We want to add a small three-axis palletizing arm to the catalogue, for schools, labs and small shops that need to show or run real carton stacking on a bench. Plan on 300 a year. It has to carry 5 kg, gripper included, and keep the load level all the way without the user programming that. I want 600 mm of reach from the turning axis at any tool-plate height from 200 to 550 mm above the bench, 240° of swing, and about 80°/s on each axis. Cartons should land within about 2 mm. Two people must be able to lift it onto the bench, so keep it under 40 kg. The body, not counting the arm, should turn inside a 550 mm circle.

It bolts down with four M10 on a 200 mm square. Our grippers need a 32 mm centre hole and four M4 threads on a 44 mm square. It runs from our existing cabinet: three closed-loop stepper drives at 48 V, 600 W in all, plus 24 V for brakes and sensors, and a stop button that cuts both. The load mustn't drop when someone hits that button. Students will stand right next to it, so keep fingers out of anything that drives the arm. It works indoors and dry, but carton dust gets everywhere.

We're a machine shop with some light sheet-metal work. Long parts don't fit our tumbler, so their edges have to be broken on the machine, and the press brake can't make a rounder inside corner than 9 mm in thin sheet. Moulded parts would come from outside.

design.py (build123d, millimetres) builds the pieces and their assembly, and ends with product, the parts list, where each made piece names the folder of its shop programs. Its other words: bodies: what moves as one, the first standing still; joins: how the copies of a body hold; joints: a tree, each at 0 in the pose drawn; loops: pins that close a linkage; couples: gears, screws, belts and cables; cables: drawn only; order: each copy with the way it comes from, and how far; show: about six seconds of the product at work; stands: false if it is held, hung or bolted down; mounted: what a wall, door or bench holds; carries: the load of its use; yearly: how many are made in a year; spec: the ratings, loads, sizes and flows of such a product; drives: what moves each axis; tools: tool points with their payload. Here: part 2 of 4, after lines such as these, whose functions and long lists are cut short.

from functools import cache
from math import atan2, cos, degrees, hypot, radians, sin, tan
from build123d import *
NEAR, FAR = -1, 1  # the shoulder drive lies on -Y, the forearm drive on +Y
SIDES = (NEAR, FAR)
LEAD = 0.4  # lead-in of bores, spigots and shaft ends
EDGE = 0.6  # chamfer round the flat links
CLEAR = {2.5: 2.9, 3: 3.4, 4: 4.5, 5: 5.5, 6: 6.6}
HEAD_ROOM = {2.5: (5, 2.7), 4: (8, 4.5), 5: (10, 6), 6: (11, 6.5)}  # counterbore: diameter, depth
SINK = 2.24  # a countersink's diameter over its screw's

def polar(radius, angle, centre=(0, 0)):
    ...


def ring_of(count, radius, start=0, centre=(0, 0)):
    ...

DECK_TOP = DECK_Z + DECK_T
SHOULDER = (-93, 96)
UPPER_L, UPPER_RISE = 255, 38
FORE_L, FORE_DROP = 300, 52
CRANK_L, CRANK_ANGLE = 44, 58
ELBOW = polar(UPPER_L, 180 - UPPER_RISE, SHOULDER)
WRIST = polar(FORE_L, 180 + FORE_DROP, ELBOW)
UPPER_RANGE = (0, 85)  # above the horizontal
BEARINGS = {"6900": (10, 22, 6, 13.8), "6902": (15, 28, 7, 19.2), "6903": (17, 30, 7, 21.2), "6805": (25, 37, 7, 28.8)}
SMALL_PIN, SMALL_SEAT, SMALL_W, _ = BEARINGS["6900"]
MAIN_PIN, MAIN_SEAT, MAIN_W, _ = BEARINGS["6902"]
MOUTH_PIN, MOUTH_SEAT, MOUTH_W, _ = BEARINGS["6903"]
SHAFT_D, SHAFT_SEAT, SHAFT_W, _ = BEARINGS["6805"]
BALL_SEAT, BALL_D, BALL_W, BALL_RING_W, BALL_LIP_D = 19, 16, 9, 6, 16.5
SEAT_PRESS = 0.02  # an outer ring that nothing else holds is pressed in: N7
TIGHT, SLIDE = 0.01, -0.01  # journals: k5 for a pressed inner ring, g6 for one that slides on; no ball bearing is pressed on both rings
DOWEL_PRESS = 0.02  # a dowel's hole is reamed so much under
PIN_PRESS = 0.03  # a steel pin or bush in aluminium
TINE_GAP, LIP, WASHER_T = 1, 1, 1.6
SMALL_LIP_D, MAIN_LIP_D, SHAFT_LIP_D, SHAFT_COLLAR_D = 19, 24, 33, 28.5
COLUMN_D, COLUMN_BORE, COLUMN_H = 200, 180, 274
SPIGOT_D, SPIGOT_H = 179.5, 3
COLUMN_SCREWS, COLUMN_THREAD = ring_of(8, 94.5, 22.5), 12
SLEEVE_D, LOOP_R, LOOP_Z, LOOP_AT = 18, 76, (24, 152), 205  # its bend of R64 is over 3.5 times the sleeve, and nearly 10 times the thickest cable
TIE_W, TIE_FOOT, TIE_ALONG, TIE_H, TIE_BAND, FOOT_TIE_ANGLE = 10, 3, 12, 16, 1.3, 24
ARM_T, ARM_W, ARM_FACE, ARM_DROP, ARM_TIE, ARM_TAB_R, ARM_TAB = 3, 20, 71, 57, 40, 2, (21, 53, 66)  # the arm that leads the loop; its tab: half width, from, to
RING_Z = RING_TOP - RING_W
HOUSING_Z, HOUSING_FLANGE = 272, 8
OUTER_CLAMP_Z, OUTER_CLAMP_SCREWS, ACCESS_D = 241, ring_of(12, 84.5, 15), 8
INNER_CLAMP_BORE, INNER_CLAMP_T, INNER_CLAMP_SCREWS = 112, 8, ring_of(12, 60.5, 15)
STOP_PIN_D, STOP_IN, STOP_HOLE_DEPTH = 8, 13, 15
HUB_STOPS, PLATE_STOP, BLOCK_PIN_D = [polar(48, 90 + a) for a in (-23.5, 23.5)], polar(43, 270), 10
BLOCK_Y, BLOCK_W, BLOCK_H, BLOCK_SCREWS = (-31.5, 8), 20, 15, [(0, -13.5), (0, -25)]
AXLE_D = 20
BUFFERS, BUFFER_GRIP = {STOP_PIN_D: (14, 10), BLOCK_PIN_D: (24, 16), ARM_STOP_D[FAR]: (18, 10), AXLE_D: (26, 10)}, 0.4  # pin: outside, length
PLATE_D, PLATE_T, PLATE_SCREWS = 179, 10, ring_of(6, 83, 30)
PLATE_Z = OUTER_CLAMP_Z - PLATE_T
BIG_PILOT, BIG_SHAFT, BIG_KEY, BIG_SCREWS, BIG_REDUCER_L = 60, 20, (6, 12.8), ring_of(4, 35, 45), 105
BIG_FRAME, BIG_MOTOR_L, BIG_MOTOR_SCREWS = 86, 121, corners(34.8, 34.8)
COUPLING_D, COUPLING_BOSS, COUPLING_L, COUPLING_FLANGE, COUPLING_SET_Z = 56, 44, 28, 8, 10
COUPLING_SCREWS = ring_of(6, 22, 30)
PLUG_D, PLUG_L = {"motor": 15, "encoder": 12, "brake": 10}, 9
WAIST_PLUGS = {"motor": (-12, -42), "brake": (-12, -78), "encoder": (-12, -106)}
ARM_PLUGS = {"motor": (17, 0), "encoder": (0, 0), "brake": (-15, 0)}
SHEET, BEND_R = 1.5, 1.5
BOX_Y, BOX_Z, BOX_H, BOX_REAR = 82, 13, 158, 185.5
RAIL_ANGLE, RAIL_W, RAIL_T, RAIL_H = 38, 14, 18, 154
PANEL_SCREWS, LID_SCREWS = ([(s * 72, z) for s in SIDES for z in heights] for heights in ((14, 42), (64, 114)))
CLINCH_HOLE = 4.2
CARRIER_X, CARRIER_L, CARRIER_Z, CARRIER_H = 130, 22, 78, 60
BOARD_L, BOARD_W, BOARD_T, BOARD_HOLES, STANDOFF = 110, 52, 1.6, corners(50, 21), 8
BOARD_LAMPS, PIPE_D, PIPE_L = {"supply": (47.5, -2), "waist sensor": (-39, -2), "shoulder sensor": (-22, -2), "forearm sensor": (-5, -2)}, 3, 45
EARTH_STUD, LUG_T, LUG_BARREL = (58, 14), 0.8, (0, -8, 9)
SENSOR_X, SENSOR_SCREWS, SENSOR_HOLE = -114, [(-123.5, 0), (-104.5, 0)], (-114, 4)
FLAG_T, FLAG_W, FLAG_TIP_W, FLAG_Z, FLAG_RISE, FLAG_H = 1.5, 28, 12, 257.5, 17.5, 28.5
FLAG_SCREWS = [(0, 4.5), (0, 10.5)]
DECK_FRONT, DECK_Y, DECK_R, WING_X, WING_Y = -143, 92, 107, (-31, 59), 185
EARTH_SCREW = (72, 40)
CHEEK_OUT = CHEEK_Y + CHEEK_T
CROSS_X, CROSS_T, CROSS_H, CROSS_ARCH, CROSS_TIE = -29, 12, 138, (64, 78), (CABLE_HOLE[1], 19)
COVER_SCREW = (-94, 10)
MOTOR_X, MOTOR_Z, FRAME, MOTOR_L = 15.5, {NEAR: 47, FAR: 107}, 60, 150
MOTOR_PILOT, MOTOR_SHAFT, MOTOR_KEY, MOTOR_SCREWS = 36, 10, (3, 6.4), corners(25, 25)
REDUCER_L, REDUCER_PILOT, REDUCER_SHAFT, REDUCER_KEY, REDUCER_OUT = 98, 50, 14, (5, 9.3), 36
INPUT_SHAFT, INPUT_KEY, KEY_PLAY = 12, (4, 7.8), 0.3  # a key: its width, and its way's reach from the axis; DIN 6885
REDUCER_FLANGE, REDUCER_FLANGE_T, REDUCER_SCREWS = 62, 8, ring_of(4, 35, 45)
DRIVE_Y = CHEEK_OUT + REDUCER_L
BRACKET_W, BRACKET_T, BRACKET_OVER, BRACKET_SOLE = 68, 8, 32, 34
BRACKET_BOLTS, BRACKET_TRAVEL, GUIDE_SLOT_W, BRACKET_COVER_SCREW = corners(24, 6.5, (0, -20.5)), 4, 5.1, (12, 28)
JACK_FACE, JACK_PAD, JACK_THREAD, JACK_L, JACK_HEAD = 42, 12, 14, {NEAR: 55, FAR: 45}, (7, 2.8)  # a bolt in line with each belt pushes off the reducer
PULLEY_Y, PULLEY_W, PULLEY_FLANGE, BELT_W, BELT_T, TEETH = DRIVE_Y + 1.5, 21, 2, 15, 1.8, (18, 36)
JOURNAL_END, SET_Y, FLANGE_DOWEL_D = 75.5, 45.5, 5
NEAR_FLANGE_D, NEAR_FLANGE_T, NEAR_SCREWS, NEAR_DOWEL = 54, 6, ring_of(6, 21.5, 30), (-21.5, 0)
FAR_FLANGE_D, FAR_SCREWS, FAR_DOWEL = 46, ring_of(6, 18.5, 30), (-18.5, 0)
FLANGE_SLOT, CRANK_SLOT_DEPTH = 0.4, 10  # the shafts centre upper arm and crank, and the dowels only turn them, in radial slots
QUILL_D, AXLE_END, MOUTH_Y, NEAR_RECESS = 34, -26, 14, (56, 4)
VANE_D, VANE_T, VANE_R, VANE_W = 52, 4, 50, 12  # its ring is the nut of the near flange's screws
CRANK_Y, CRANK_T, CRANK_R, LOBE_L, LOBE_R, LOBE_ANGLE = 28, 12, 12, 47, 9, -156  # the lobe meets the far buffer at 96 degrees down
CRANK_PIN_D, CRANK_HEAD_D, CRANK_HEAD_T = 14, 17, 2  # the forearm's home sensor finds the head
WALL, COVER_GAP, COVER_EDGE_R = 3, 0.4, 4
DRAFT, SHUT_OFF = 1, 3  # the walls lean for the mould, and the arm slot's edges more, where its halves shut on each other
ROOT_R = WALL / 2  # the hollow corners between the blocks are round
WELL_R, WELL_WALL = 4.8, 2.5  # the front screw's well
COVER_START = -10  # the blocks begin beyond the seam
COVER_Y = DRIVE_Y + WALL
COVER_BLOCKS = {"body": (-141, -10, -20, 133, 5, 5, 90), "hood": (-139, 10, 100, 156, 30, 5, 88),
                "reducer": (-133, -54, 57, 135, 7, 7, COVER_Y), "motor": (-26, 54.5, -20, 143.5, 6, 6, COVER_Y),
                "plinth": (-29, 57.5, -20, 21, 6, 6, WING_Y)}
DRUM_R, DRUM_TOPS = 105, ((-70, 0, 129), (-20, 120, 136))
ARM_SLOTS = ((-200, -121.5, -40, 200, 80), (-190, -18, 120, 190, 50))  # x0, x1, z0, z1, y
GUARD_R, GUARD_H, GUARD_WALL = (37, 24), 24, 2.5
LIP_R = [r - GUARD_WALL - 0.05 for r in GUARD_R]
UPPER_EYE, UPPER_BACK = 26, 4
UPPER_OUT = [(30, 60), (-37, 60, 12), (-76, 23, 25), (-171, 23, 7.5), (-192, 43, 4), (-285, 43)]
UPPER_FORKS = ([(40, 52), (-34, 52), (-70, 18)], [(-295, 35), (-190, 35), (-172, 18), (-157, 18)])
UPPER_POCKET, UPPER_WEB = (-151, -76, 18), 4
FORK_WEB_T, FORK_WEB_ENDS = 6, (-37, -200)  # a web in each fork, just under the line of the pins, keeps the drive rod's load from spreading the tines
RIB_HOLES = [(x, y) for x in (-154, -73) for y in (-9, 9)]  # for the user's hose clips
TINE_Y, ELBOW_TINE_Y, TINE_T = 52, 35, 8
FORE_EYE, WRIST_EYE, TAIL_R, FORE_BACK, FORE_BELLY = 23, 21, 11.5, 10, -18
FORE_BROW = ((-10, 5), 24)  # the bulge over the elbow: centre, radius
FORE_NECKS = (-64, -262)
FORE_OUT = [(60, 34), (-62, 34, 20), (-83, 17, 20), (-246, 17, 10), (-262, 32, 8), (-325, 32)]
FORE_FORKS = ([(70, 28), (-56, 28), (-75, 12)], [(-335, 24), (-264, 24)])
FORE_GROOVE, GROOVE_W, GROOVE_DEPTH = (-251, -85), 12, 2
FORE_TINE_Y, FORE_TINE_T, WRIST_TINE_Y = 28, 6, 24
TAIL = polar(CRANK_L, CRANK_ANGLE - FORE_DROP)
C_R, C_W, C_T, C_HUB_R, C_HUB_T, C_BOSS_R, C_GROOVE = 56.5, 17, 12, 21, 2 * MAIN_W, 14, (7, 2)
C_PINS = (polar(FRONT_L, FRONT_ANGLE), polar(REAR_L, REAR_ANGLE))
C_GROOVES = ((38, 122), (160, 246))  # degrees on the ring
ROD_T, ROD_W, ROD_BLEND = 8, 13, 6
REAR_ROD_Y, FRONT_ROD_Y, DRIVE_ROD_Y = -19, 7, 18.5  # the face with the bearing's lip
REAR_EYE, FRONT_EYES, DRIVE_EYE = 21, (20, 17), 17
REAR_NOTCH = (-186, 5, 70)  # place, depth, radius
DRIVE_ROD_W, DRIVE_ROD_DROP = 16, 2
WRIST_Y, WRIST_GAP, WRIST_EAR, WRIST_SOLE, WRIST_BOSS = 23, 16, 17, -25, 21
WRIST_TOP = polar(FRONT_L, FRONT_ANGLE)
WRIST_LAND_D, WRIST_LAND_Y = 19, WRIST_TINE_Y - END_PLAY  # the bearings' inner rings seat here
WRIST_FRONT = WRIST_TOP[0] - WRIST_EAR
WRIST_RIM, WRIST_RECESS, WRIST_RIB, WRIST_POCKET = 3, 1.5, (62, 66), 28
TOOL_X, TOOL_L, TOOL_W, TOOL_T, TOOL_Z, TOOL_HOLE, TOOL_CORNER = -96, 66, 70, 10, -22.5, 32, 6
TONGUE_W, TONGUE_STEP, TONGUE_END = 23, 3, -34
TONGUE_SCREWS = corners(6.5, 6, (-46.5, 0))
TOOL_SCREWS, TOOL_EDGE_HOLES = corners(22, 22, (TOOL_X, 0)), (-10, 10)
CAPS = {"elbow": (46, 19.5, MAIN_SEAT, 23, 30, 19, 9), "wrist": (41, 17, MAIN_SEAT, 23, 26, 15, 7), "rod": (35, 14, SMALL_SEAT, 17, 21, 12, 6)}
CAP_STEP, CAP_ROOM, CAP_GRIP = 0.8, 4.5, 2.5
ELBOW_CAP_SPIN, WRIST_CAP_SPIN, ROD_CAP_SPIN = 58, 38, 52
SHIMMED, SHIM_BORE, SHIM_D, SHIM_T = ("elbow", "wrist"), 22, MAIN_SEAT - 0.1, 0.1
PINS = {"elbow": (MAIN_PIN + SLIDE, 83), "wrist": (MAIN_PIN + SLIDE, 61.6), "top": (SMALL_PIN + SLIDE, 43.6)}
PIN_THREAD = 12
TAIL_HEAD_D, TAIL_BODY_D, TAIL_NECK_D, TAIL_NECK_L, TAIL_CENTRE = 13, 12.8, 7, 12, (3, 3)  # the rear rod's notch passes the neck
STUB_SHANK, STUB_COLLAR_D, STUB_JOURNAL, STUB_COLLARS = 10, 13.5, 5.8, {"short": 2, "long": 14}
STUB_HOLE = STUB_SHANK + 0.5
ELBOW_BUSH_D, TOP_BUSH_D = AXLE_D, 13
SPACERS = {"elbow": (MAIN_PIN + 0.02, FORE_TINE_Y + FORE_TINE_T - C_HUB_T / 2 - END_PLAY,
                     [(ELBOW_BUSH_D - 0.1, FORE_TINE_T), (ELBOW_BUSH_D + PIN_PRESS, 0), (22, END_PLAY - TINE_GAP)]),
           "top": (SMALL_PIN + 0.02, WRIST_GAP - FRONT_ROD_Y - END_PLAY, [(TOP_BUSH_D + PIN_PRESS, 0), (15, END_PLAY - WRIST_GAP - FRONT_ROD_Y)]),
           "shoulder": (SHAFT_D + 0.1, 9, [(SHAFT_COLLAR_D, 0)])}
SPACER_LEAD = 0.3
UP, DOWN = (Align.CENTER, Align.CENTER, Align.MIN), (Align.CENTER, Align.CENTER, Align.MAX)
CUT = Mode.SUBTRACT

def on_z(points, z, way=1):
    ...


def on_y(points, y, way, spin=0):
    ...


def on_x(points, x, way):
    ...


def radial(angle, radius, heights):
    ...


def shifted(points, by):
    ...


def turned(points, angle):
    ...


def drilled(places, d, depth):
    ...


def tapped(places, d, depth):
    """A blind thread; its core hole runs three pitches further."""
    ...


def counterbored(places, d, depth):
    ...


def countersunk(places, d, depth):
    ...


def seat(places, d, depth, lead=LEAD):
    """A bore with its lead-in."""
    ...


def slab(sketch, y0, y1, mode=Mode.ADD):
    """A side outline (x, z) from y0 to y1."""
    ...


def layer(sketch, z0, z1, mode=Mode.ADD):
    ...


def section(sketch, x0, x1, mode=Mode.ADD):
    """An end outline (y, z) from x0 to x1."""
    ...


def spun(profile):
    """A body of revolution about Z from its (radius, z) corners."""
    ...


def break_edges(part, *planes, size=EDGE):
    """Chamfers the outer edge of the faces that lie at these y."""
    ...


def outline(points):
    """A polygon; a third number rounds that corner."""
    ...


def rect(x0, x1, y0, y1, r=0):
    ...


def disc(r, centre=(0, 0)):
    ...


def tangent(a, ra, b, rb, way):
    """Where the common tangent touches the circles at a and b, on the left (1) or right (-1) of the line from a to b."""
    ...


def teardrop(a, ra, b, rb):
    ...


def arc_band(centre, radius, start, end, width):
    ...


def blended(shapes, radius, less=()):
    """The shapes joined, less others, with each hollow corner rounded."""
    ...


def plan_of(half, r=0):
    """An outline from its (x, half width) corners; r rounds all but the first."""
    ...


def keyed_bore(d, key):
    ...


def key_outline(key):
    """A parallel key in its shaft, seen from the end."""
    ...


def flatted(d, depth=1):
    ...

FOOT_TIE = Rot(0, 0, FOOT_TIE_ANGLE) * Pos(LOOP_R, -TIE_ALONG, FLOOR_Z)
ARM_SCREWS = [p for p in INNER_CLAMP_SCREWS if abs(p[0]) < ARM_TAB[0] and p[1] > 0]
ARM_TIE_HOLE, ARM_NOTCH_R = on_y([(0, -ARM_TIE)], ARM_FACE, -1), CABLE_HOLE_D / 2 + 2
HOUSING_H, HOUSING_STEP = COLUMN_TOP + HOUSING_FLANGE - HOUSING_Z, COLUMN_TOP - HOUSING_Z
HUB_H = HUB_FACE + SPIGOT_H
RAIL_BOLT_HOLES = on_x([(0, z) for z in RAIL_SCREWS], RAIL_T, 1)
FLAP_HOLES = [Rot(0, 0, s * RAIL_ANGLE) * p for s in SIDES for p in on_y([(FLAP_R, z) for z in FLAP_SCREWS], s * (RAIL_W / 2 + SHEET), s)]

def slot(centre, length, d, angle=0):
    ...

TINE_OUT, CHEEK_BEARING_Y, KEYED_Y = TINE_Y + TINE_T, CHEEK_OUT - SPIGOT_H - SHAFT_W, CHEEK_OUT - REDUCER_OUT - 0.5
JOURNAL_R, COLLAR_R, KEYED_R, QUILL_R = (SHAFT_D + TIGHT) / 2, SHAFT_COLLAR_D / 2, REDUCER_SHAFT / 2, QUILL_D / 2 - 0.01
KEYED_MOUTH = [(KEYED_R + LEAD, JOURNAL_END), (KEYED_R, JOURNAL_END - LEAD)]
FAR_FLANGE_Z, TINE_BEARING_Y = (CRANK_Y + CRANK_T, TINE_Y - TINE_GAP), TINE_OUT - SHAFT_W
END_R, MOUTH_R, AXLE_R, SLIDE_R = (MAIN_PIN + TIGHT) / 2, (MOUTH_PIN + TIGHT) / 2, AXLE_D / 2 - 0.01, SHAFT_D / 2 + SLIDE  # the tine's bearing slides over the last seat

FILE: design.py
AXLE_OUT = [(END_R - LEAD, AXLE_END), (END_R, AXLE_END + LEAD), (END_R, AXLE_END + MAIN_W), (MOUTH_R - 0.1, AXLE_END + MAIN_W), (MOUTH_R - 0.1, MOUTH_Y - MOUTH_W - LEAD),
            (MOUTH_R, MOUTH_Y - MOUTH_W), (MOUTH_R, MOUTH_Y), (AXLE_R - LEAD, MOUTH_Y), (AXLE_R, MOUTH_Y + LEAD), (AXLE_R, FAR_FLANGE_Z[0]), (FAR_FLANGE_D / 2, FAR_FLANGE_Z[0])]
FAR_OUT = [(FAR_FLANGE_D / 2, FAR_FLANGE_Z[1]), (COLLAR_R, FAR_FLANGE_Z[1]), (COLLAR_R, TINE_BEARING_Y), (JOURNAL_R, TINE_BEARING_Y), (JOURNAL_R, TINE_OUT),
           (SLIDE_R, TINE_OUT), (SLIDE_R, JOURNAL_END - LEAD), (SLIDE_R - LEAD, JOURNAL_END)]
FAR_SET, KEYWAY_END = radial(0, FAR_FLANGE_D / 2, [SET_Y]), SET_Y


def make_crank_shaft():
    thick = FAR_FLANGE_Z[1] - FAR_FLANGE_Z[0]
    with BuildPart() as shaft:
        spun([(0, AXLE_END), *AXLE_OUT, *FAR_OUT, *KEYED_MOUTH, (KEYED_R, KEYED_Y), (0, KEYED_Y)])
        layer(keyed_bore(REDUCER_SHAFT, REDUCER_KEY), KEYWAY_END, JOURNAL_END, CUT)  # DIN 6885 keyway; it runs out in the middle of the set screw's hole, whose core takes the key's round end
        drilled(on_z(FAR_SCREWS, FAR_FLANGE_Z[1]), 4, thick)
        drilled(on_z([FAR_DOWEL], FAR_FLANGE_Z[1]), FLANGE_DOWEL_D - DOWEL_PRESS, thick)
        drilled(FAR_SET, 6, 17)
    return shaft.part


VANE_HOLES = (([(0, 0)], QUILL_D + 0.3), ([NEAR_DOWEL], FLANGE_DOWEL_D + 0.3))


def make_home_vane():
    with BuildPart() as vane:
        layer(blended([disc(VANE_D / 2), rect(0, VANE_R, -VANE_W / 2, VANE_W / 2, 2)], 3), 0, VANE_T)
        for points, d in (*VANE_HOLES, (NEAR_SCREWS, 4)):
            drilled(on_z(points, VANE_T), d, VANE_T)
    return vane.part


def make_crank():
    lobe = slot(polar(LOBE_L / 2, LOBE_ANGLE), LOBE_L, 2 * LOBE_R, LOBE_ANGLE)
    with BuildPart() as crank:
        slab(blended([teardrop((0, 0), FAR_FLANGE_D / 2 + 1, (CRANK_L, 0), CRANK_R), lobe], 8), 0, CRANK_T)
        break_edges(crank, 0, CRANK_T)
        counterbored(on_y(FAR_SCREWS, 0, -1), 4, CRANK_T)
        for point, d in (((0, 0), AXLE_D), ((CRANK_L, 0), CRANK_PIN_D)):
            seat(on_y([point], CRANK_T, 1), d, CRANK_T)
        slab(slot(FAR_DOWEL, FLANGE_SLOT, FLANGE_DOWEL_D + DOWEL_PRESS), CRANK_T - CRANK_SLOT_DEPTH, CRANK_T, CUT)
        chamfer(crank.edges(Select.LAST).group_by(Axis.Y)[-1], LEAD)
    return crank.part


def belt_angle(s):
    return degrees(atan2(MOTOR_Z[s] - SHOULDER[1], MOTOR_X - SHOULDER[0]))


def belt_span(s):
    return hypot(MOTOR_Z[s] - SHOULDER[1], MOTOR_X - SHOULDER[0])


def drafted(sketch, y0, y1, mode=Mode.ADD, draft=DRAFT):
    """A side outline at y0 that shrinks by the draft on its way to y1."""
    plane = Plane((0, y0, 0), (1, 0, 0), (0, -1, 0))
    face = (plane * sketch).faces()[0]
    return extrude(face if face.normal_at().Y * (y1 - y0) > 0 else -face, abs(y1 - y0), taper=draft, mode=mode)


def round_belt(s, radii, more=0):
    return teardrop(SHOULDER, radii[0] + more, (MOTOR_X, MOTOR_Z[s]), radii[1] + more)


def bracket_cover_screw(s):
    return MOTOR_X + BRACKET_COVER_SCREW[0], MOTOR_Z[s] + BRACKET_COVER_SCREW[1]


COVER_SLOPE = tan(radians(DRAFT))


def cover_block(name, s):
    x0, x1, z0, z1, nose, r, y = COVER_BLOCKS[name]
    g = COVER_SLOPE * (y - COVER_START) + ROOT_R
    with BuildPart() as block:
        drafted(outline([(x0 - g, z0 - g, r + g), (x1 + g, z0 - g, r + g), (x1 + g, z1 + g, r + g), (x0 - g, z1 + g, nose + g)]), s * COVER_START, s * (y + ROOT_R))
        fillet(block.edges().group_by(Axis.Y)[-1 if s > 0 else 0], COVER_EDGE_R + ROOT_R)
    return block.part


def cover_drum(s, x0, x1, top):
    with BuildPart() as drum:
        layer(disc(DRUM_R + ROOT_R), -30, 200)
        split(bisect_by=Plane((0, s * COVER_Y, top + ROOT_R), z_dir=(0, s * COVER_SLOPE, 1)), keep=Keep.BOTTOM)
        fillet(drum.faces().sort_by(Axis.Z)[-1].edges(), COVER_EDGE_R + ROOT_R)
        layer(rect(x0, x1, s * COVER_START, s * COVER_Y), -40, 200, Mode.INTERSECT)
    return drum.part


@cache
def cover_hull(s):
    """The blocks of one half of the turret's cover, each a root's radius too large; the mould opens along Y."""
    with BuildPart() as hull:
        for name in COVER_BLOCKS:
            add(cover_block(name, s))
        drafted(round_belt(s, LIP_R, COVER_SLOPE * (COVER_Y - COVER_START) + ROOT_R), s * COVER_START, s * (COVER_Y + GUARD_H))
        for x0, x1, top in DRUM_TOPS:
            add(cover_drum(s, x0, x1, top))
    return hull.part


def cover_form(s, inset):
    """All that the half encloses, or the room inside it: taking the hull back rounds each hollow corner, and leaves the wall even."""
    with BuildPart() as form:
        add(cover_hull(s))
        offset(amount=-ROOT_R - inset)
    return form.part


@cache
def cover_outside(s):
    with BuildPart() as outside:
        add(cover_form(s, 0))
        slab(round_belt(s, GUARD_R), s * WING_Y, s * (COVER_Y + GUARD_H), CUT)
        drafted(disc(WELL_R, COVER_SCREW), s * 91, s * (CHEEK_OUT + WALL), CUT)
        fillet(outside.edges(Select.LAST).filter_by(GeomType.CIRCLE).sort_by(SortBy.RADIUS)[0], ROOT_R / 2)
    return outside.part


@cache
def cover_room(s):
    with BuildPart() as room:
        add(cover_form(s, WALL))
        drafted(disc(WELL_R + WELL_WALL, COVER_SCREW), s * 88, s * CHEEK_OUT, CUT)
        fillet(room.edges(Select.LAST).filter_by(GeomType.CIRCLE).sort_by(SortBy.RADIUS)[-1], ROOT_R)
    return room.part


@cache
def cover_openings(s):
    """The arm's slot and the screws' holes."""
    with BuildPart() as openings:
        for x0, x1, z0, z1, y in ARM_SLOTS:
            g = tan(radians(SHUT_OFF)) * y
            drafted(rect(x0 - g, x1 + g, z0 - g, z1 + g), 0, s * y, draft=SHUT_OFF)
        slab(slot(bracket_cover_screw(s), BRACKET_TRAVEL, CLEAR[4]), s * COVER_Y, s * DRIVE_Y)
        slab(disc(CLEAR[4] / 2, COVER_SCREW), s * (CHEEK_OUT + WALL), s * CHEEK_OUT)
    return openings.part


def turret_cover(s):
    with BuildPart() as cover:
        add(cover_outside(s))
        add(cover_room(s), mode=CUT)
        add(cover_openings(s), mode=CUT)
        slab(rect(-200, 200, -40, 200), s * COVER_START, s * COVER_GAP, CUT)
        layer(rect(-200, 200, -200, 200), -40, COVER_GAP, CUT)
    return cover.part


def make_near_turret_cover():
    return turret_cover(NEAR)


def make_far_turret_cover():
    return turret_cover(FAR)


@cache
def guard_form(s, inset):
    """A belt cover's outside or the room in it, open toward -Z, with the motor on +X."""
    with BuildPart() as form:
        extrude(teardrop((0, 0), GUARD_R[0] - inset, (belt_span(s), 0), GUARD_R[1] - inset), GUARD_H - inset, taper=1)
        fillet(form.edges().group_by(Axis.Z)[-1], 4 - inset)
    return form.part


def belt_cover(s):
    with BuildPart() as cover:
        add(guard_form(s, 0))
        add(guard_form(s, GUARD_WALL), mode=CUT)
        fillet(cover.faces().sort_by(Axis.Z)[0].inner_wires()[0].edges(), ROOT_R)  # lies on the lip's root
    return cover.part


def make_near_belt_cover():
    return belt_cover(NEAR)


def make_far_belt_cover():
    return belt_cover(FAR)


# ---------------------------------------------------------------- arms
def cap_holes(kind, centre=(0, 0), spin=0):
    return ring_of(4, CAPS[kind][1], spin, centre)


def upper_arm_side():
    return blended([disc(UPPER_EYE), disc(UPPER_EYE, (-UPPER_L, 0)), rect(-UPPER_L, 0, -UPPER_EYE, UPPER_BACK)], 10)


TINE_DOWEL = turned([NEAR_DOWEL], UPPER_RANGE[1])[0]


def make_upper_arm():
    eye, (x0, x1, y) = (-UPPER_L, 0), UPPER_POCKET
    middle = (UPPER_BACK - UPPER_EYE) / 2
    with BuildPart() as arm:
        slab(upper_arm_side(), -TINE_Y - TINE_T, TINE_Y + TINE_T)
        layer(plan_of(UPPER_OUT), -40, 40, Mode.INTERSECT)
        for fork, end in zip(UPPER_FORKS, FORK_WEB_ENDS):
            mouth = fork[0]
            for plan, z0, z1 in ((fork, 0, 40), (fork, -40, -FORK_WEB_T), ([mouth, (end, mouth[1])], -FORK_WEB_T, 0)):
                layer(plan_of(plan, 7.5), z0, z1, CUT)
        layer(rect(x0, x1, -y, y, 6), middle + UPPER_WEB / 2, 40, CUT)
        layer(rect(x0, x1, -y, y, 6), -40, middle - UPPER_WEB / 2, CUT)
        for s in SIDES:
            seat(on_y([eye], s * (ELBOW_TINE_Y + TINE_T), s), MAIN_SEAT, TINE_T)
            drilled(on_y(cap_holes("elbow", eye, ELBOW_CAP_SPIN), s * (ELBOW_TINE_Y + TINE_T), s), 2.5, TINE_T)
        seat(on_y([(0, 0)], TINE_OUT, FAR), SHAFT_SEAT, TINE_T)
        seat(on_y([(0, 0)], -TINE_OUT, NEAR), QUILL_D, TINE_T)
        drilled(on_y(turned(NEAR_SCREWS, UPPER_RANGE[1]), -TINE_OUT, NEAR), CLEAR[4], TINE_T)
        slab(slot(TINE_DOWEL, FLANGE_SLOT, FLANGE_DOWEL_D + DOWEL_PRESS, UPPER_RANGE[1]), -TINE_OUT, -TINE_Y, CUT)
        tapped(on_z(RIB_HOLES, -UPPER_EYE, -1), 3, 6)
    return arm.part


def forearm_side():
    eye, (a, b) = (-FORE_L, 0), FORE_NECKS
    neck = tangent((a, FORE_BACK), 0, *FORE_BROW, 1)[1]
    brow, chin = (tangent((b, z), 0, eye, WRIST_EYE, way)[1] for z, way in ((FORE_BACK, -1), (FORE_BELLY, 1)))
    ear = tangent(*FORE_BROW, TAIL, TAIL_R, 1)
    beam = outline([(0, FORE_BELLY), (0, 0), FORE_BROW[0], neck, (a, FORE_BACK, 40), (b, FORE_BACK, 20), brow, eye, chin, (b, FORE_BELLY)])
    tail = outline([FORE_BROW[0], (0, TAIL[1] - TAIL_R), (TAIL[0], TAIL[1] - TAIL_R), TAIL, ear[1], ear[0]])
    return blended([beam, tail, disc(FORE_EYE), disc(FORE_BROW[1], FORE_BROW[0]), disc(WRIST_EYE, eye), disc(TAIL_R, TAIL)], 8)


def make_forearm():
    eye, out = (-FORE_L, 0), FORE_TINE_Y + FORE_TINE_T
    groove = rect(*FORE_GROOVE, -GROOVE_W / 2, GROOVE_W / 2, 5.5)
    with BuildPart() as arm:
        slab(forearm_side(), -out, out)
        layer(plan_of(FORE_OUT), -40, 40, Mode.INTERSECT)
        for fork, r in zip(FORE_FORKS, (14, 7.5)):
            layer(plan_of(fork, r), -40, 40, CUT)
        layer(groove, FORE_BACK - GROOVE_DEPTH, 40, CUT)
        layer(groove, -40, FORE_BELLY + GROOVE_DEPTH, CUT)
        for s in SIDES:
            seat(on_y([(0, 0)], s * out, s), ELBOW_BUSH_D, FORE_TINE_T)
            seat(on_y([TAIL], s * out, s), TAIL_HEAD_D if s == NEAR else SMALL_PIN, FORE_TINE_T)
            seat(on_y([eye], s * (WRIST_TINE_Y + TINE_T), s), MAIN_SEAT, TINE_T)
            drilled(on_y(cap_holes("wrist", eye, WRIST_CAP_SPIN), s * (WRIST_TINE_Y + TINE_T), s), 2.5, TINE_T)
    return arm.part


def make_c_link():
    centre, (width, depth) = (0, C_R), C_GROOVE
    with BuildPart() as link:
        slab(blended([arc_band(centre, C_R, 22, 270, C_W), disc(C_HUB_R), *[disc(C_BOSS_R, p) for p in C_PINS]], ROD_BLEND), -C_T / 2, C_T / 2)
        break_edges(link, -C_T / 2, C_T / 2)
        slab(disc(C_HUB_R - 3), -C_HUB_T / 2, C_HUB_T / 2)
        for s in SIDES:
            for start, end in C_GROOVES:
                slab(arc_band(centre, C_R, start, end, width), s * C_T / 2, s * (C_T / 2 - depth), CUT)
        seat(on_y([(0, 0)], -C_HUB_T / 2, NEAR), MAIN_SEAT - SEAT_PRESS, C_HUB_T)
        seat(on_y([C_PINS[0]], C_T / 2, FAR), SMALL_PIN, STUB_HOLE)
        seat(on_y([C_PINS[1]], -C_T / 2, NEAR), SMALL_PIN, STUB_HOLE)
    return link.part


CAPPED_EYE, BALL_EYE = (SMALL_SEAT, ROD_T - LIP, SMALL_LIP_D), (BALL_SEAT - SEAT_PRESS, BALL_RING_W, BALL_LIP_D)  # seat, its depth, lip


def rod_eye(centre, way, eye=CAPPED_EYE):
    """A bearing's seat in a rod whose lip lies at y = 0 and whose open face looks along way."""
    face, (d, depth, lip) = on_y([centre], way * ROD_T, way), eye
    seat(face, d, depth)
    drilled(face, lip, ROD_T)
    if eye == CAPPED_EYE:
        drilled(on_y(cap_holes("rod", centre, ROD_CAP_SPIN), way * ROD_T, way), 2.5, ROD_T)


def make_rear_rod():
    end, (x, depth, r) = (-UPPER_L, 0), REAR_NOTCH
    notch = disc(r, (x, depth - ROD_W / 2 - r))  # clears the tail pin with the upper arm upright
    with BuildPart() as rod:
        slab(blended([disc(REAR_EYE), disc(REAR_EYE, end), rect(-UPPER_L, 0, -ROD_W / 2, ROD_W / 2)], ROD_BLEND), -ROD_T, 0)
        slab(notch & rect(x - 30, x + 30, -ROD_W, 0), -ROD_T, 0, CUT)
        break_edges(rod, -ROD_T, 0)
        rod_eye((0, 0), NEAR)
        rod_eye(end, NEAR)
    return rod.part


def make_front_rod():
    end = (-FORE_L, 0)
    with BuildPart() as rod:
        slab(blended([disc(FRONT_EYES[0]), disc(FRONT_EYES[1], end), rect(-FORE_L, 0, -ROD_W / 2, ROD_W / 2)], ROD_BLEND), 0, ROD_T)
        break_edges(rod, 0, ROD_T)
        rod_eye((0, 0), FAR)
        seat(on_y([end], ROD_T, FAR), TOP_BUSH_D, ROD_T)
    return rod.part


def make_drive_rod():
    end, low = (-UPPER_L, 0), -DRIVE_ROD_DROP - DRIVE_ROD_W / 2
    with BuildPart() as rod:
        slab(blended([disc(DRIVE_EYE), disc(DRIVE_EYE, end), rect(-UPPER_L, 0, low, low + DRIVE_ROD_W)], ROD_BLEND), 0, ROD_T)
        break_edges(rod, 0, ROD_T)
        rod_eye((0, 0), FAR, BALL_EYE)
        rod_eye(end, FAR, BALL_EYE)
    return rod.part


def wrist_side():
    back, heel = WRIST_TOP[0] + WRIST_EAR, (8, WRIST_SOLE)
    body = outline([(WRIST_FRONT, WRIST_SOLE), heel, tangent(heel, 0, (0, 0), WRIST_BOSS, -1)[1], (0, 0), (0, WRIST_BOSS),
                    (back, WRIST_BOSS, 14), (back, WRIST_TOP[1]), (WRIST_FRONT, WRIST_TOP[1])])
    return blended([body, disc(WRIST_BOSS), disc(WRIST_EAR, WRIST_TOP)], ROD_BLEND)


def wrist_recess():
    side = wrist_side()
    with BuildSketch() as recess:
        add(side)
        offset(amount=-WRIST_RIM)
        add(disc(WRIST_EAR + 0.5, WRIST_TOP), mode=CUT)
        add(teardrop((0, 0), 12, (40, 0), 45), mode=CUT)
        offset(amount=-3)
        offset(amount=3)
    return recess.sketch


WRIST_FLOOR = TOOL_Z + TONGUE_STEP


def make_wrist_bracket():
    with BuildPart() as wrist:
        slab(wrist_side(), -WRIST_Y, WRIST_Y)
        break_edges(wrist, -WRIST_Y, WRIST_Y)
        slab(disc(WRIST_LAND_D / 2), -WRIST_LAND_Y, WRIST_LAND_Y)
        section(rect(-WRIST_GAP, WRIST_GAP, WRIST_RIB[1], 130, 5.5), WRIST_FRONT - 1, 0, CUT)
        section(rect(-WRIST_GAP, WRIST_GAP, WRIST_FLOOR, WRIST_RIB[0], 4.5), WRIST_FRONT, WRIST_FRONT + WRIST_POCKET, CUT)
        for s in SIDES:
            slab(wrist_recess(), s * WRIST_Y, s * (WRIST_Y - WRIST_RECESS), CUT)
            seat(on_y([(0, 0)], s * WRIST_LAND_Y, s), MAIN_PIN, WRIST_LAND_Y)
            seat(on_y([WRIST_TOP], s * WRIST_Y, s), SMALL_SEAT, WRIST_Y - WRIST_GAP)
            drilled(on_y(cap_holes("rod", WRIST_TOP), s * WRIST_Y, s), 2.5, WRIST_Y - WRIST_GAP)
        countersunk(on_z(TONGUE_SCREWS, WRIST_SOLE, -1), 4, WRIST_FLOOR - WRIST_SOLE)
    return wrist.part


TOOL_FRONT_HOLES = on_x([(y, TOOL_T / 2) for y in TOOL_EDGE_HOLES], TOOL_X - TOOL_L / 2, -1)


def make_tool_plate():
    x0, x1, y, c = TOOL_X - TOOL_L / 2, TOOL_X + TOOL_L / 2, TOOL_W / 2, TOOL_CORNER
    half = [(x0, y - c), (x0 + c, y), (x1 - c, y), (x1, y - c), (x1, TONGUE_W / 2, 2.7), (TONGUE_END, TONGUE_W / 2, 2)]
    with BuildPart() as plate:
        layer(plan_of(half), 0, TOOL_T)
        layer(rect(WRIST_FRONT, 0, -y, y), 0, TONGUE_STEP, CUT)
        seat(on_z([(TOOL_X, 0)], TOOL_T), TOOL_HOLE, TOOL_T)
        drilled(on_z(TOOL_SCREWS + TONGUE_SCREWS, TOOL_T), 4, TOOL_T)
        tapped(TOOL_FRONT_HOLES, 4, 8)
    return plate.part


# ---------------------------------------------------------------- pivots
def cap_profile(kind):
    """The outside from the spigot to the crown, and the room inside; the cap seats at z = 0."""
    d, _, bore, room, ring, crown, t = CAPS[kind]
    a, b, spigot, lip = t + CAP_STEP, t + 2 * CAP_STEP, bore / 2 - 0.05, LIP - SHIM_T if kind in SHIMMED else LIP
    return ([(spigot - 0.3, -lip), (spigot, 0.3 - lip), (spigot, 0), (d / 2, 0), (d / 2, t - EDGE), (d / 2 - EDGE, t), (ring / 2, t),
             (ring / 2 - CAP_STEP / 2, a), (crown / 2, a), (crown / 2 - CAP_STEP / 2, b), (0, b)], [(0, CAP_ROOM), (room / 2, CAP_ROOM), (room / 2, -lip)])


@cache
def make_cap(kind):
    outside, inside = cap_profile(kind)
    with BuildPart() as cap:
        spun(outside + inside)
        drilled(on_z(cap_holes(kind), CAP_GRIP), CLEAR[2.5], CAP_GRIP)
        drilled(on_z(cap_holes(kind), CAP_GRIP, -1), HEAD_ROOM[2.5][0], CAPS[kind][-1])
    return cap.part


def pin_profile(kind):
    r, z = PINS[kind][0] / 2, PINS[kind][1] / 2
    return [(0, -z), (r - LEAD, -z), (r, LEAD - z), (r, z - LEAD), (r - LEAD, z), (0, z)]


def make_pin(kind):
    z = PINS[kind][1] / 2
    with BuildPart() as pin:
        spun(pin_profile(kind))
        tapped(on_z([(0, 0)], z) + on_z([(0, 0)], -z, -1), 6, PIN_THREAD)
    return pin.part


TAIL_ENDS, TAIL_NECK = (-FORE_TINE_Y - FORE_TINE_T, FORE_TINE_Y + FORE_TINE_T - 0.2), (-FORE_TINE_Y, TAIL_NECK_L - FORE_TINE_Y)
TAIL_STEP, TAIL_HEAD_R, SMALL_R = FORE_TINE_Y - BALL_W, TAIL_HEAD_D / 2 - 0.02, (SMALL_PIN + SLIDE) / 2
TAIL_JOURNAL = [(SMALL_R - LEAD, TAIL_ENDS[1]), (SMALL_R, TAIL_ENDS[1] - LEAD), (SMALL_R, TAIL_STEP), (TAIL_BODY_D / 2, TAIL_STEP), (TAIL_BODY_D / 2, TAIL_NECK[1])]
TAIL_HEAD = [(TAIL_HEAD_R, TAIL_NECK[0]), (TAIL_HEAD_R, TAIL_ENDS[0] + LEAD), (TAIL_HEAD_R - LEAD, TAIL_ENDS[0])]


def make_tail_pin():
    """Its screw clamps the drive rod's bearing between its step and the far tine; its head lies flush in the near tine."""
    near, far = TAIL_ENDS
    with BuildPart() as pin:
        spun([(0, far), *TAIL_JOURNAL, *[(TAIL_NECK_D / 2, z) for z in reversed(TAIL_NECK)], *TAIL_HEAD, (0, near)])
        tapped(on_z([(0, 0)], far), 6, PIN_THREAD - 2)
        drilled(on_z([(0, 0)], near, -1), *TAIL_CENTRE)
    return pin.part


def stub_profile(kind):
    r, shank, collar = SMALL_R, (SMALL_PIN + PIN_PRESS) / 2, STUB_COLLARS[kind]
    end = collar + STUB_JOURNAL
    return [(0, -STUB_SHANK), (shank - LEAD, -STUB_SHANK), (shank, LEAD - STUB_SHANK), (shank, 0), (STUB_COLLAR_D / 2, 0),
            (STUB_COLLAR_D / 2, collar), (r, collar), (r, end - LEAD), (r - LEAD, end), (0, end)]

@cache
def make_stub_pin(kind):
    with BuildPart() as pin:
        spun(stub_profile(kind))
        tapped(on_z([(0, 0)], STUB_COLLARS[kind] + STUB_JOURNAL), 6, PIN_THREAD - 2)
    return pin.part


CRANK_PIN_END, CRANK_SHANK_R = BALL_W - 0.2, (CRANK_PIN_D + PIN_PRESS) / 2
CRANK_PIN_OUT = [(SMALL_R - LEAD, CRANK_PIN_END), (SMALL_R, CRANK_PIN_END - LEAD), (SMALL_R, 0), (CRANK_SHANK_R - LEAD, 0), (CRANK_SHANK_R, -LEAD),
                 (CRANK_SHANK_R, -CRANK_T), (CRANK_HEAD_D / 2, -CRANK_T), (CRANK_HEAD_D / 2, -CRANK_T - CRANK_HEAD_T)]


def make_crank_pin():
    """Pressed through the whole crank, up to its head."""
    with BuildPart() as pin:
        spun([(0, CRANK_PIN_END), *CRANK_PIN_OUT, (0, CRANK_PIN_OUT[-1][1])])
        tapped(on_z([(0, 0)], CRANK_PIN_END), 6, PIN_THREAD - 2)
    return pin.part


def spacer_profile(kind):
    """The outside, from the small end to the large one."""
    (_, z, steps), c, points = SPACERS[kind], SPACER_LEAD, []
    for d, end in steps:
        ramp = c if points and d / 2 - points[-1][0] < c else 0  # the lead-in of a press fit
        points += [(d / 2, z - ramp), (d / 2, end)]
        z = end
    (r0, top), (r1, bottom) = points[0], points[-1]
    return [(r0 - c, top), (r0, top - c), *points[1:-1], (r1, bottom + c), (r1 - c, bottom)]


@cache
def make_spacer(kind):
    outside, a, c = spacer_profile(kind), SPACERS[kind][0] / 2, SPACER_LEAD
    top, bottom = outside[0][1], outside[-1][1]
    with BuildPart() as spacer:
        spun([*outside, (a + c, bottom), (a, bottom + c), (a, top - c), (a + c, top)])
    return spacer.part


# ---------------------------------------------------------------- bought parts
SCREW_SIZES = {2.5: (4.5, 2), 3: (5.5, 2.5), 4: (7, 3), 5: (8.5, 4), 6: (10, 5)}  # socket head's diameter, key
BUTTON_SIZES = {3: (5.7, 1.65, 2), 4: (7.6, 2.2, 2.5), 6: (10.5, 3.3, 4)}  # head's diameter and height, key


@cache
def make_screw(standard, d, length):
    r, tip = d / 2, 0.1 * d
    shank = [(0, -length), (r - tip, -length), (r, tip - length)]
    if standard == "ISO4762":
        head, key = SCREW_SIZES[d]
        top, profile = d, [(r, 0), (head / 2, 0), (head / 2, 0.9 * d), (0.45 * head, d)]
    elif standard == "ISO7380":
        head, top, key = BUTTON_SIZES[d]
        profile = [(r, 0), (head / 2, 0), (head / 2, 0.15 * top), (0.38 * head, 0.7 * top), (0.21 * head + 0.2, top)]
    elif standard == "ISO10642":
        top, key, profile = 0, 0.64 * d, [(r, -(SINK - 1) * r), (SINK * r, 0)]
    else:
        top, key, profile = 0, d / 2, [(r, 0)]
    with BuildPart() as screw:
        spun([*shank, *profile, (0, top)])
        with BuildSketch(Plane.XY.offset(top)):
            RegularPolygon(key / 2, 6, major_radius=False)
        extrude(amount=-0.4 * d, mode=CUT)
    return screw.part


@cache
def make_ring(bore, d, length):
    """A washer, shim, buffer, standoff or bearing ring."""
    with BuildPart() as ring:
        spun([(bore / 2, 0), (d / 2, 0), (d / 2, length), (bore / 2, length)])
    return ring.part


def make_buffer(pin):
    return make_ring(pin - BUFFER_GRIP, *BUFFERS[pin])


def make_inner_ring(name):
    bore, _, width, land = BEARINGS[name]
    return make_ring(bore, land, width)


@cache
def make_outer_ring(name):
    """With its balls and seals."""
    _, d, width, land = BEARINGS[name]
    a, b = land / 2 + 0.05, d / 2 - 1.8
    with BuildPart() as ring:
        spun([(a, 0.3), (b, 0.3), (b, 0), (d / 2, 0), (d / 2, width), (b, width), (b, width - 0.3), (a, width - 0.3)])
    return ring.part


@cache
def make_ball_inner_ring():
    with BuildPart() as ring:
        Sphere(BALL_D / 2)
        layer(disc(BALL_D), -BALL_W / 2, BALL_W / 2, Mode.INTERSECT)
        drilled(on_z([(0, 0)], BALL_W / 2), SMALL_PIN, BALL_W)
    return ring.part


@cache
def make_ball_outer_ring():
    with BuildPart() as ring:
        Cylinder(BALL_SEAT / 2, BALL_RING_W)
        Sphere(BALL_D / 2 + 0.03, mode=CUT)
    return ring.part


@cache
def make_jack_bolt(length):
    flats, head = JACK_HEAD
    with BuildPart() as bolt:
        with BuildSketch():
            RegularPolygon(flats / 2, 6, major_radius=False)
        extrude(amount=head)
        spun([(0, -length), (1.6, -length), (2, LEAD - length), (2, 0), (0, 0)])
    return bolt.part


@cache
def make_dowel(d, length):
    r, c = d / 2, d / 10
    with BuildPart() as dowel:
        spun([(0, 0), (r - c, 0), (r, c), (r, length - c), (r - c, length), (0, length)])
    return dowel.part


@cache
def make_nut(d, flats, height):
    with BuildPart() as nut:
        with BuildSketch():
            RegularPolygon(flats / 2, 6, major_radius=False)
            Circle(d / 2, mode=CUT)
        extrude(amount=height)
    return nut.part


@cache
def make_clinch_nut():
    with BuildPart() as nut:
        spun([(1.5, -0.9), (CLINCH_HOLE / 2, -0.9), (CLINCH_HOLE / 2, 0), (3.15, 0), (3.15, 1.5), (1.5, 1.5)])
    return nut.part


@cache
def make_cable_tie():
    """A mount with its tie drawn round the bundle, which runs along Y."""
    w = TIE_W / 2
    with BuildPart() as tie:
        layer(rect(-w, w, -w, TIE_ALONG + w, 1), 0, TIE_FOOT)
        layer(rect(-w, w, TIE_ALONG - w, TIE_ALONG + w, 1), TIE_FOOT, TIE_H - SLEEVE_D / 2 + 0.5)
        slab(disc(SLEEVE_D / 2 + 0.2 + TIE_BAND, (0, TIE_H)), TIE_ALONG - 2.4, TIE_ALONG + 2.4)
        slab(disc(SLEEVE_D / 2 + 0.2, (0, TIE_H)), TIE_ALONG - 2.4, TIE_ALONG + 2.4, CUT)
        drilled(on_z([(0, 0)], TIE_FOOT), CLEAR[4], TIE_FOOT)
    return tie.part


@cache
def make_earth_lug():
    with BuildPart() as lug:
        layer(teardrop((0, 0), 4, LUG_BARREL[:2], 2.2), 0, LUG_T)
        layer(disc(2, LUG_BARREL[:2]), LUG_T, LUG_BARREL[2])
        drilled(on_z([(0, 0)], LUG_T), 4.3, LUG_T)
    return lug.part


@cache
def make_light_pipe():
    r = PIPE_D / 2
    with BuildPart() as pipe:
        spun([(0, -PIPE_L), (r - 0.3, -PIPE_L), (r, 0.3 - PIPE_L), (r, 0), (r + 1, 0), (r + 0.6, 0.8), (0, 0.8)])
    return pipe.part


SOCKET_DEPTH = 14


@cache
def make_socket(d, poles):
    """A keyed panel socket; its flange seats at z = 0."""
    r = d / 2
    with BuildPart() as socket:
        spun([(0, -SOCKET_DEPTH), (r - 2, -SOCKET_DEPTH), (r - 2, -8), (r, -8), (r, 0), (r + 2, 0), (r + 2, 2), (r, 2), (r, 9), (r - 1.5, 9), (r - 1.5, 1), (0, 1)])
        layer(rect(r - 2.5, r - 1, -1, 1), 1, 8)
        with Locations(*[(*p, 1) for p in ring_of(poles, r / 2.2, 180 / poles)]):
            Cylinder(d / 25, 6, align=UP)
    return socket.part


def make_slot_sensor():
    """It hangs from z = 0; the flag passes along Y."""
    with BuildPart() as sensor:
        layer(rect(-12.7, 12.7, -4, 4), -3, 0)
        layer(rect(-6.5, 6.5, -4, 8), -3, 0)
        for s in SIDES:
            layer(rect(s * 2.5, s * 6.5, -3, 3), -14, -3)
        drilled(on_z(shifted(SENSOR_SCREWS, (-SENSOR_X, 0)), 0), CLEAR[3], 3)
    return sensor.part


PROXIMITY_L = 40


@cache
def make_proximity_sensor():
    with BuildPart() as sensor:
        spun([(0, 0), (3.5, 0), (4, 0.5), (4, PROXIMITY_L), (0, PROXIMITY_L)])
    return sensor.part


def frame_outline(size, notch):
    a, b = size / 2, size / 2 - notch
    return outline([p for k in range(4) for p in turned([(a, b), (b, b), (b, a)], 90 * k)])


def plugs(places):
    for name, place in places.items():
        with Locations(place):
            Cylinder(PLUG_D[name] / 2, PLUG_L, align=UP)


WAIST_SOCKETS = {name: on_x([p], BIG_FRAME / 2, 1)[0] for name, p in WAIST_PLUGS.items()}
ARM_SOCKETS = {name: on_z([p], -MOTOR_L, -1)[0] for name, p in ARM_PLUGS.items()}


def make_waist_motor_case():
    a = BIG_FRAME / 2
    with BuildPart() as case:
        layer(rect(-a, a, -a, a, 6), -10, 0)
        layer(frame_outline(BIG_FRAME, 14), -BIG_MOTOR_L, -10)  # 65 of motor, 34 of brake, 22 of encoder
        layer(disc(73 / 2), 0, 1.6)
        plugs(WAIST_SOCKETS)
        drilled(on_z(BIG_MOTOR_SCREWS, 0), CLEAR[5], 10)
        drilled(on_z([(0, 0)], 1.6), 14.1, 71.7)
    return case.part


def make_waist_motor_rotor():
    with BuildPart() as rotor:
        layer(disc(7), -70, 5)
        layer(flatted(14), 5, 32)
    return rotor.part


def make_waist_reducer_case():
    a, back = BIG_FRAME / 2, -BIG_REDUCER_L
    with BuildPart() as case:
        layer(disc(40), back + 25, 0)
        layer(rect(-a, a, -a, a, 6), back, back + 25)
        layer(disc(BIG_PILOT / 2), 0, SPIGOT_H)
        drilled(on_z([(0, 0)], SPIGOT_H), BIG_SHAFT + 0.1, BIG_REDUCER_L)
        drilled(on_z([(0, 0)], back, -1), 73, 3)
        drilled(on_z([(0, 0)], back, -1), 28.1, 36.1)
        drilled(on_z(BIG_SCREWS, 0), 6, 13)
        drilled(on_z(BIG_MOTOR_SCREWS, back, -1), 5, 13)
    return case.part


def make_waist_reducer_input():
    """Its clamping hub is drawn as a bore with a flat."""
    back = -BIG_REDUCER_L
    with BuildPart() as hub:
        spun([(0, back + 5), (14, back + 5), (14, back + 36), (BIG_SHAFT / 2, back + 36), (BIG_SHAFT / 2, -45.5), (0, -45.5)])
        layer(flatted(14), back, back + 33, CUT)
    return hub.part


def output_shaft(d, key, inside, out):
    """Its key has round ends: DIN 6885 A."""
    start, end = 7, out - 1
    with BuildPart() as shaft:
        spun([(0, -inside), (d / 2, -inside), (d / 2, out - LEAD), (d / 2 - LEAD, out), (0, out)])
        section(slot((0, (start + end) / 2), end - start - key[0], key[0], 90), 0, key[1] - KEY_PLAY)
    return shaft.part


def make_waist_reducer_output():
    return output_shaft(BIG_SHAFT, BIG_KEY, 45, 40)


@cache
def make_arm_motor_case():
    a = FRAME / 2
    with BuildPart() as case:
        layer(rect(-a, a, -a, a, 4), -10, 0)
        layer(frame_outline(FRAME, 8), -88, -10)
        layer(rect(1 - a, a - 1, 1 - a, a - 1, 8), -128, -88)  # brake
        layer(rect(-a, a, -a, a, 6), -MOTOR_L, -128)  # encoder
        layer(disc(MOTOR_PILOT / 2), 0, 2)
        plugs(ARM_SOCKETS)
        drilled(on_z(MOTOR_SCREWS, 0), 4, 10)
        drilled(on_z([(0, 0)], 2), MOTOR_SHAFT + 0.1, 82.1)
    return case.part


@cache
def make_arm_motor_rotor():
    with BuildPart() as rotor:
        layer(disc(MOTOR_SHAFT / 2), -80, 30)
        layer(key_outline(MOTOR_KEY), 11, 29)
    return rotor.part


@cache
def make_arm_reducer_case():
    a, back = REDUCER_FLANGE / 2, -REDUCER_L
    with BuildPart() as case:
        layer(disc(FRAME / 2), back, 0)
        layer(rect(-a, a, -a, a, 4), -REDUCER_FLANGE_T, 0)
        layer(disc(REDUCER_PILOT / 2), 0, SPIGOT_H)
        drilled(on_z([(0, 0)], SPIGOT_H), SHAFT_LIP_D, 1)
        drilled(on_z([(0, 0)], SPIGOT_H), REDUCER_SHAFT + 0.1, 43.3)
        drilled(on_z([(0, 0)], back, -1), INPUT_SHAFT + 0.1, REDUCER_L - 40)
        drilled(on_z(REDUCER_SCREWS, 0), CLEAR[5], REDUCER_FLANGE_T)
    return case.part


@cache
def make_arm_reducer_input():
    with BuildPart() as shaft:
        layer(disc(INPUT_SHAFT / 2), -REDUCER_L - 22, -40.5)
        layer(key_outline(INPUT_KEY), -REDUCER_L - 21, -REDUCER_L - 3)
    return shaft.part


@cache
def make_arm_reducer_output():
    return output_shaft(REDUCER_SHAFT, REDUCER_KEY, 40, REDUCER_OUT)


def pulley_r(teeth):
    """HTD 5M: the tips lie 0.57 inside the pitch circle."""
    return teeth * 5 / radians(360) - 0.57


def pulley_screws(bore, key, length=0):
    """Two set screws keep a pulley from sliding: one on the key, which carries the torque, and one on the shaft."""
    return radial(0, key[1] - KEY_PLAY + length, [PULLEY_W / 2]) + radial(90, bore / 2 + length, [PULLEY_W / 2])


@cache
def make_pulley(teeth, bore, key, flanged):
    r = pulley_r(teeth)
    with BuildPart() as pulley:
        with BuildSketch():
            Circle(r)
            with PolarLocations(r - 0.55, teeth):
                Circle(1.6, mode=CUT)
        extrude(amount=PULLEY_W)
        if flanged:
            layer(disc(r + 2.5), 0, PULLEY_FLANGE)
            layer(disc(r + 2.5), PULLEY_W - PULLEY_FLANGE, PULLEY_W)
        layer(keyed_bore(bore, key), 0, PULLEY_W, CUT)
        drilled(pulley_screws(bore, key, r), 4, r + 1)
    return pulley.part


def make_belt(s):
    """Its back; the teeth lie in the pulleys' grooves."""
    small, large = (pulley_r(n) for n in TEETH)
    with BuildPart() as belt:
        layer(teardrop((0, 0), large + BELT_T, (belt_span(s), 0), small + BELT_T), 0, BELT_W)
        layer(teardrop((0, 0), large, (belt_span(s), 0), small), 0, BELT_W, CUT)
    return belt.part


# ---------------------------------------------------------------- where everything stands
TURRET, BOX = Pos(0, 0, DECK_TOP), Pos(0, 0, BOX_Z)


def link_at(point, angle=0, y=0):
    """A link's frame: its X points along angle."""
    return Location((point[0], y, DECK_TOP + point[1]), (0, -angle, 0))


def axis_at(point, y, way, spin=0):
    """A frame on a pivot, its Z along the pin."""
    return TURRET * on_y([point], y, way, spin)[0]


def within(frame, places):
    return [frame * p for p in places]


def sunk(places, depth):
    return [p * Pos(0, 0, -depth) for p in places]


def in_counterbores(places, d):
    return sunk(places, HEAD_ROOM[d][1])


UPPER, FORE = link_at(SHOULDER, -UPPER_RISE), link_at(ELBOW, FORE_DROP)
HAND, CRANK = link_at(WRIST), link_at(SHOULDER, CRANK_ANGLE, CRANK_Y)
SHAFT_SPIN = {NEAR: UPPER_RANGE[1] - UPPER_RISE, FAR: CRANK_ANGLE}  # vane and crank pin face their sensors at the rear end of the range
SHAFT = {s: axis_at(SHOULDER, 0, s, SHAFT_SPIN[s]) for s in SIDES}
REDUCER = {s: axis_at(SHOULDER, s * CHEEK_OUT, -s) for s in SIDES}
MOTOR = {s: axis_at((MOTOR_X, MOTOR_Z[s]), s * (DRIVE_Y - BRACKET_T), s) for s in SIDES}
BRACKET = {s: Location((MOTOR_X, s * DRIVE_Y, DECK_TOP), (0, 0, 90 - 90 * s)) for s in SIDES}
INPUT_SPIN, ROTOR_SPIN = {NEAR: 90, FAR: 180}, {NEAR: 0, FAR: 90}  # the set screws look up and outward
LARGE_PULLEY = {s: axis_at(SHOULDER, s * PULLEY_Y, s, INPUT_SPIN[s]) for s in SIDES}
BELT = {s: axis_at(SHOULDER, s * (PULLEY_Y + (PULLEY_W - BELT_W) / 2), s, belt_angle(s)) for s in SIDES}
ROTOR = {s: axis_at((MOTOR_X, MOTOR_Z[s]), s * (DRIVE_Y - BRACKET_T), s, ROTOR_SPIN[s]) for s in SIDES}
SMALL_PULLEY = {s: ROTOR[s] * Pos(0, 0, PULLEY_Y - DRIVE_Y + BRACKET_T) for s in SIDES}
GUARD = {s: axis_at(SHOULDER, s * COVER_Y, s, belt_angle(s)) for s in SIDES}
RAIL = {s: Rot(0, 0, s * RAIL_ANGLE) * Pos(COLUMN_D / 2, 0, BOX_Z) for s in SIDES}
FLAG = Rot(0, 0, 180) * Pos(COLUMN_D / 2, 0, FLAG_Z)
CARRIER, LID = BOX * Pos(CARRIER_X, 0, CARRIER_Z), BOX * Pos(BOX_REAR, 0, 0)
BOARD = CARRIER * on_x([(0, 0)], STANDOFF - SHEET, 1)[0]
WAIST_REDUCER, WAIST_MOTOR = Pos(0, 0, PLATE_Z), Pos(0, 0, PLATE_Z - BIG_REDUCER_L)
COUPLING = Pos(0, 0, RING_Z - COUPLING_L)
BLOCK, CABLE_ARM = Pos(*PLATE_STOP, OUTER_CLAMP_Z), Pos(0, 0, RING_Z - INNER_CLAMP_T)
TIES = {"base": FOOT_TIE, "arm": CABLE_ARM * ARM_TIE_HOLE[0] * Rot(0, 0, 180),
        "turret": TURRET * on_x([CROSS_TIE], CROSS_X + CROSS_T, 1)[0] * Rot(0, 0, 180)}
LUGS = {"base": LID * on_x([EARTH_STUD], 0, -1)[0], "turret": on_z([EARTH_SCREW], DECK_TOP)[0]}
AXIS = {NEAR: "shoulder", FAR: "forearm"}
DRIVEN = {NEAR: "upper arm", FAR: "crank"}
SENSOR_GAP = 1.5
SENSOR_TIP = {NEAR: TINE_Y + SENSOR_GAP, FAR: CRANK_Y + CRANK_T + CRANK_HEAD_T + SENSOR_GAP}
BALL_Y = DRIVE_ROD_Y + ROD_T - BALL_RING_W / 2

KIT = {}  # parts that come in sets: the set's name -> piece, body, places


def kit(name, piece, body, places):
    KIT[name] = (piece, body, places)


def bearing(name, size, place, inner, outer):
    kit(name + " inner", f"Bearing {size} inner ring", inner, [place])
    kit(name + " outer", f"Bearing {size} outer ring", outer, [place])


def end_screw(name, body, place, large=False):
    kit(name + " washer", "Large washer M6" if large else "Washer M6", body, [place])
    kit(name + " screw", "Button screw M6x10", body, sunk([place], -WASHER_T))


def cap(name, kind, body, place):
    if kind in SHIMMED:
        kit(name + " shim", "Shim 22x28", body, sunk([place], LIP))
    kit(name + " cap", kind.capitalize() + " cap", body, [place])
    kit(name + " cap screws", "Screw M2.5x8", body, within(place, on_z(cap_holes(kind), CAP_GRIP)))


def places(piece):
    return [p for name, _, spots in KIT.values() if name == piece for p in spots]


def copies(*sets):
    names, count = {}, {}
    for name, (piece, _, spots) in KIT.items():
        names[name] = [f"{piece}-{count.get(piece, 0) + k + 1}" for k in range(len(spots))]
        count[piece] = count.get(piece, 0) + len(spots)
    return [copy for name in sets for copy in names[name]]


# Screws are class 10.9, and all but the covers' take threadlocker
# Column and waist
kit("foot screws", "Screw M4x16", "base", in_counterbores(on_z(COLUMN_SCREWS, 0, -1), 4))
kit("housing screws", "Screw M4x12", "base", in_counterbores(on_z(COLUMN_SCREWS, HOUSING_Z + HOUSING_H), 4))
kit("outer clamp screws", "Screw M4x35", "base", in_counterbores(on_z(OUTER_CLAMP_SCREWS, OUTER_CLAMP_Z, -1), 4))
kit("inner clamp screws", "Screw M4x16", "turret", within(CABLE_ARM, on_z([p for p in INNER_CLAMP_SCREWS if p not in ARM_SCREWS], 0, -1)))
kit("cable arm screws", "Screw M4x20", "turret", within(CABLE_ARM, on_z(ARM_SCREWS, -ARM_T, -1)))
kit("plate screws", "Screw M5x20", "base", on_z(PLATE_SCREWS, PLATE_Z, -1))
kit("waist reducer screws", "Screw M6x20", "base", on_z(BIG_SCREWS, OUTER_CLAMP_Z))
kit("waist motor screws", "Screw M5x20", "base", within(WAIST_MOTOR, on_z(BIG_MOTOR_SCREWS, -10, -1)))
kit("coupling screws", "Screw M5x25", "turret", in_counterbores(on_z(COUPLING_SCREWS, RING_Z + HUB_H), 5))
kit("coupling set screw", "Set screw M6x8", "turret", within(COUPLING, radial(0, BIG_KEY[1] - KEY_PLAY + 8, [COUPLING_SET_Z])))
kit("hub stops", "Stop pin 8x30", "turret", on_z(HUB_STOPS, RING_Z + STOP_IN, -1))
kit("block stop", "Stop pin 10x40", "base", within(BLOCK, on_z([(0, 0)], 1 - PLATE_T)))
kit("block buffer", "Buffer 10", "base", within(BLOCK, on_z([(0, 0)], BLOCK_H)))
kit("block screws", "Screw M5x20", "base", within(BLOCK, in_counterbores(on_z(BLOCK_SCREWS, BLOCK_H), 5)))
kit("flag screws", "Button screw M3x8", "base", within(FLAG, on_x(FLAG_SCREWS, FLAG_T, 1)))
for name, body, length in (("base", "base", 10), ("arm", "turret", 6), ("turret", "turret", 10)):
    kit(name + " tie", "Cable tie", body, [TIES[name]])
    kit(name + " tie screw", f"Button screw M4x{length}", body, sunk([TIES[name]], -TIE_FOOT))
for body in ("base", "turret"):
    kit(body + " lug", "Earth lug", body, [LUGS[body]])
    kit(body + " earth screw", "Earth screw M4x12", body, sunk([LUGS[body]], -LUG_T))

# Electrical box
kit("rail screws", "Screw M5x20", "base", [p for s in SIDES for p in within(RAIL[s], in_counterbores(RAIL_BOLT_HOLES, 5))])
kit("flap screws", "Button screw M3x8", "base", within(BOX, FLAP_HOLES))
kit("shell nuts", "Clinch nut M3", "base", within(BOX, on_x(PANEL_SCREWS + LID_SCREWS, BOX_REAR - SHEET, -1)))
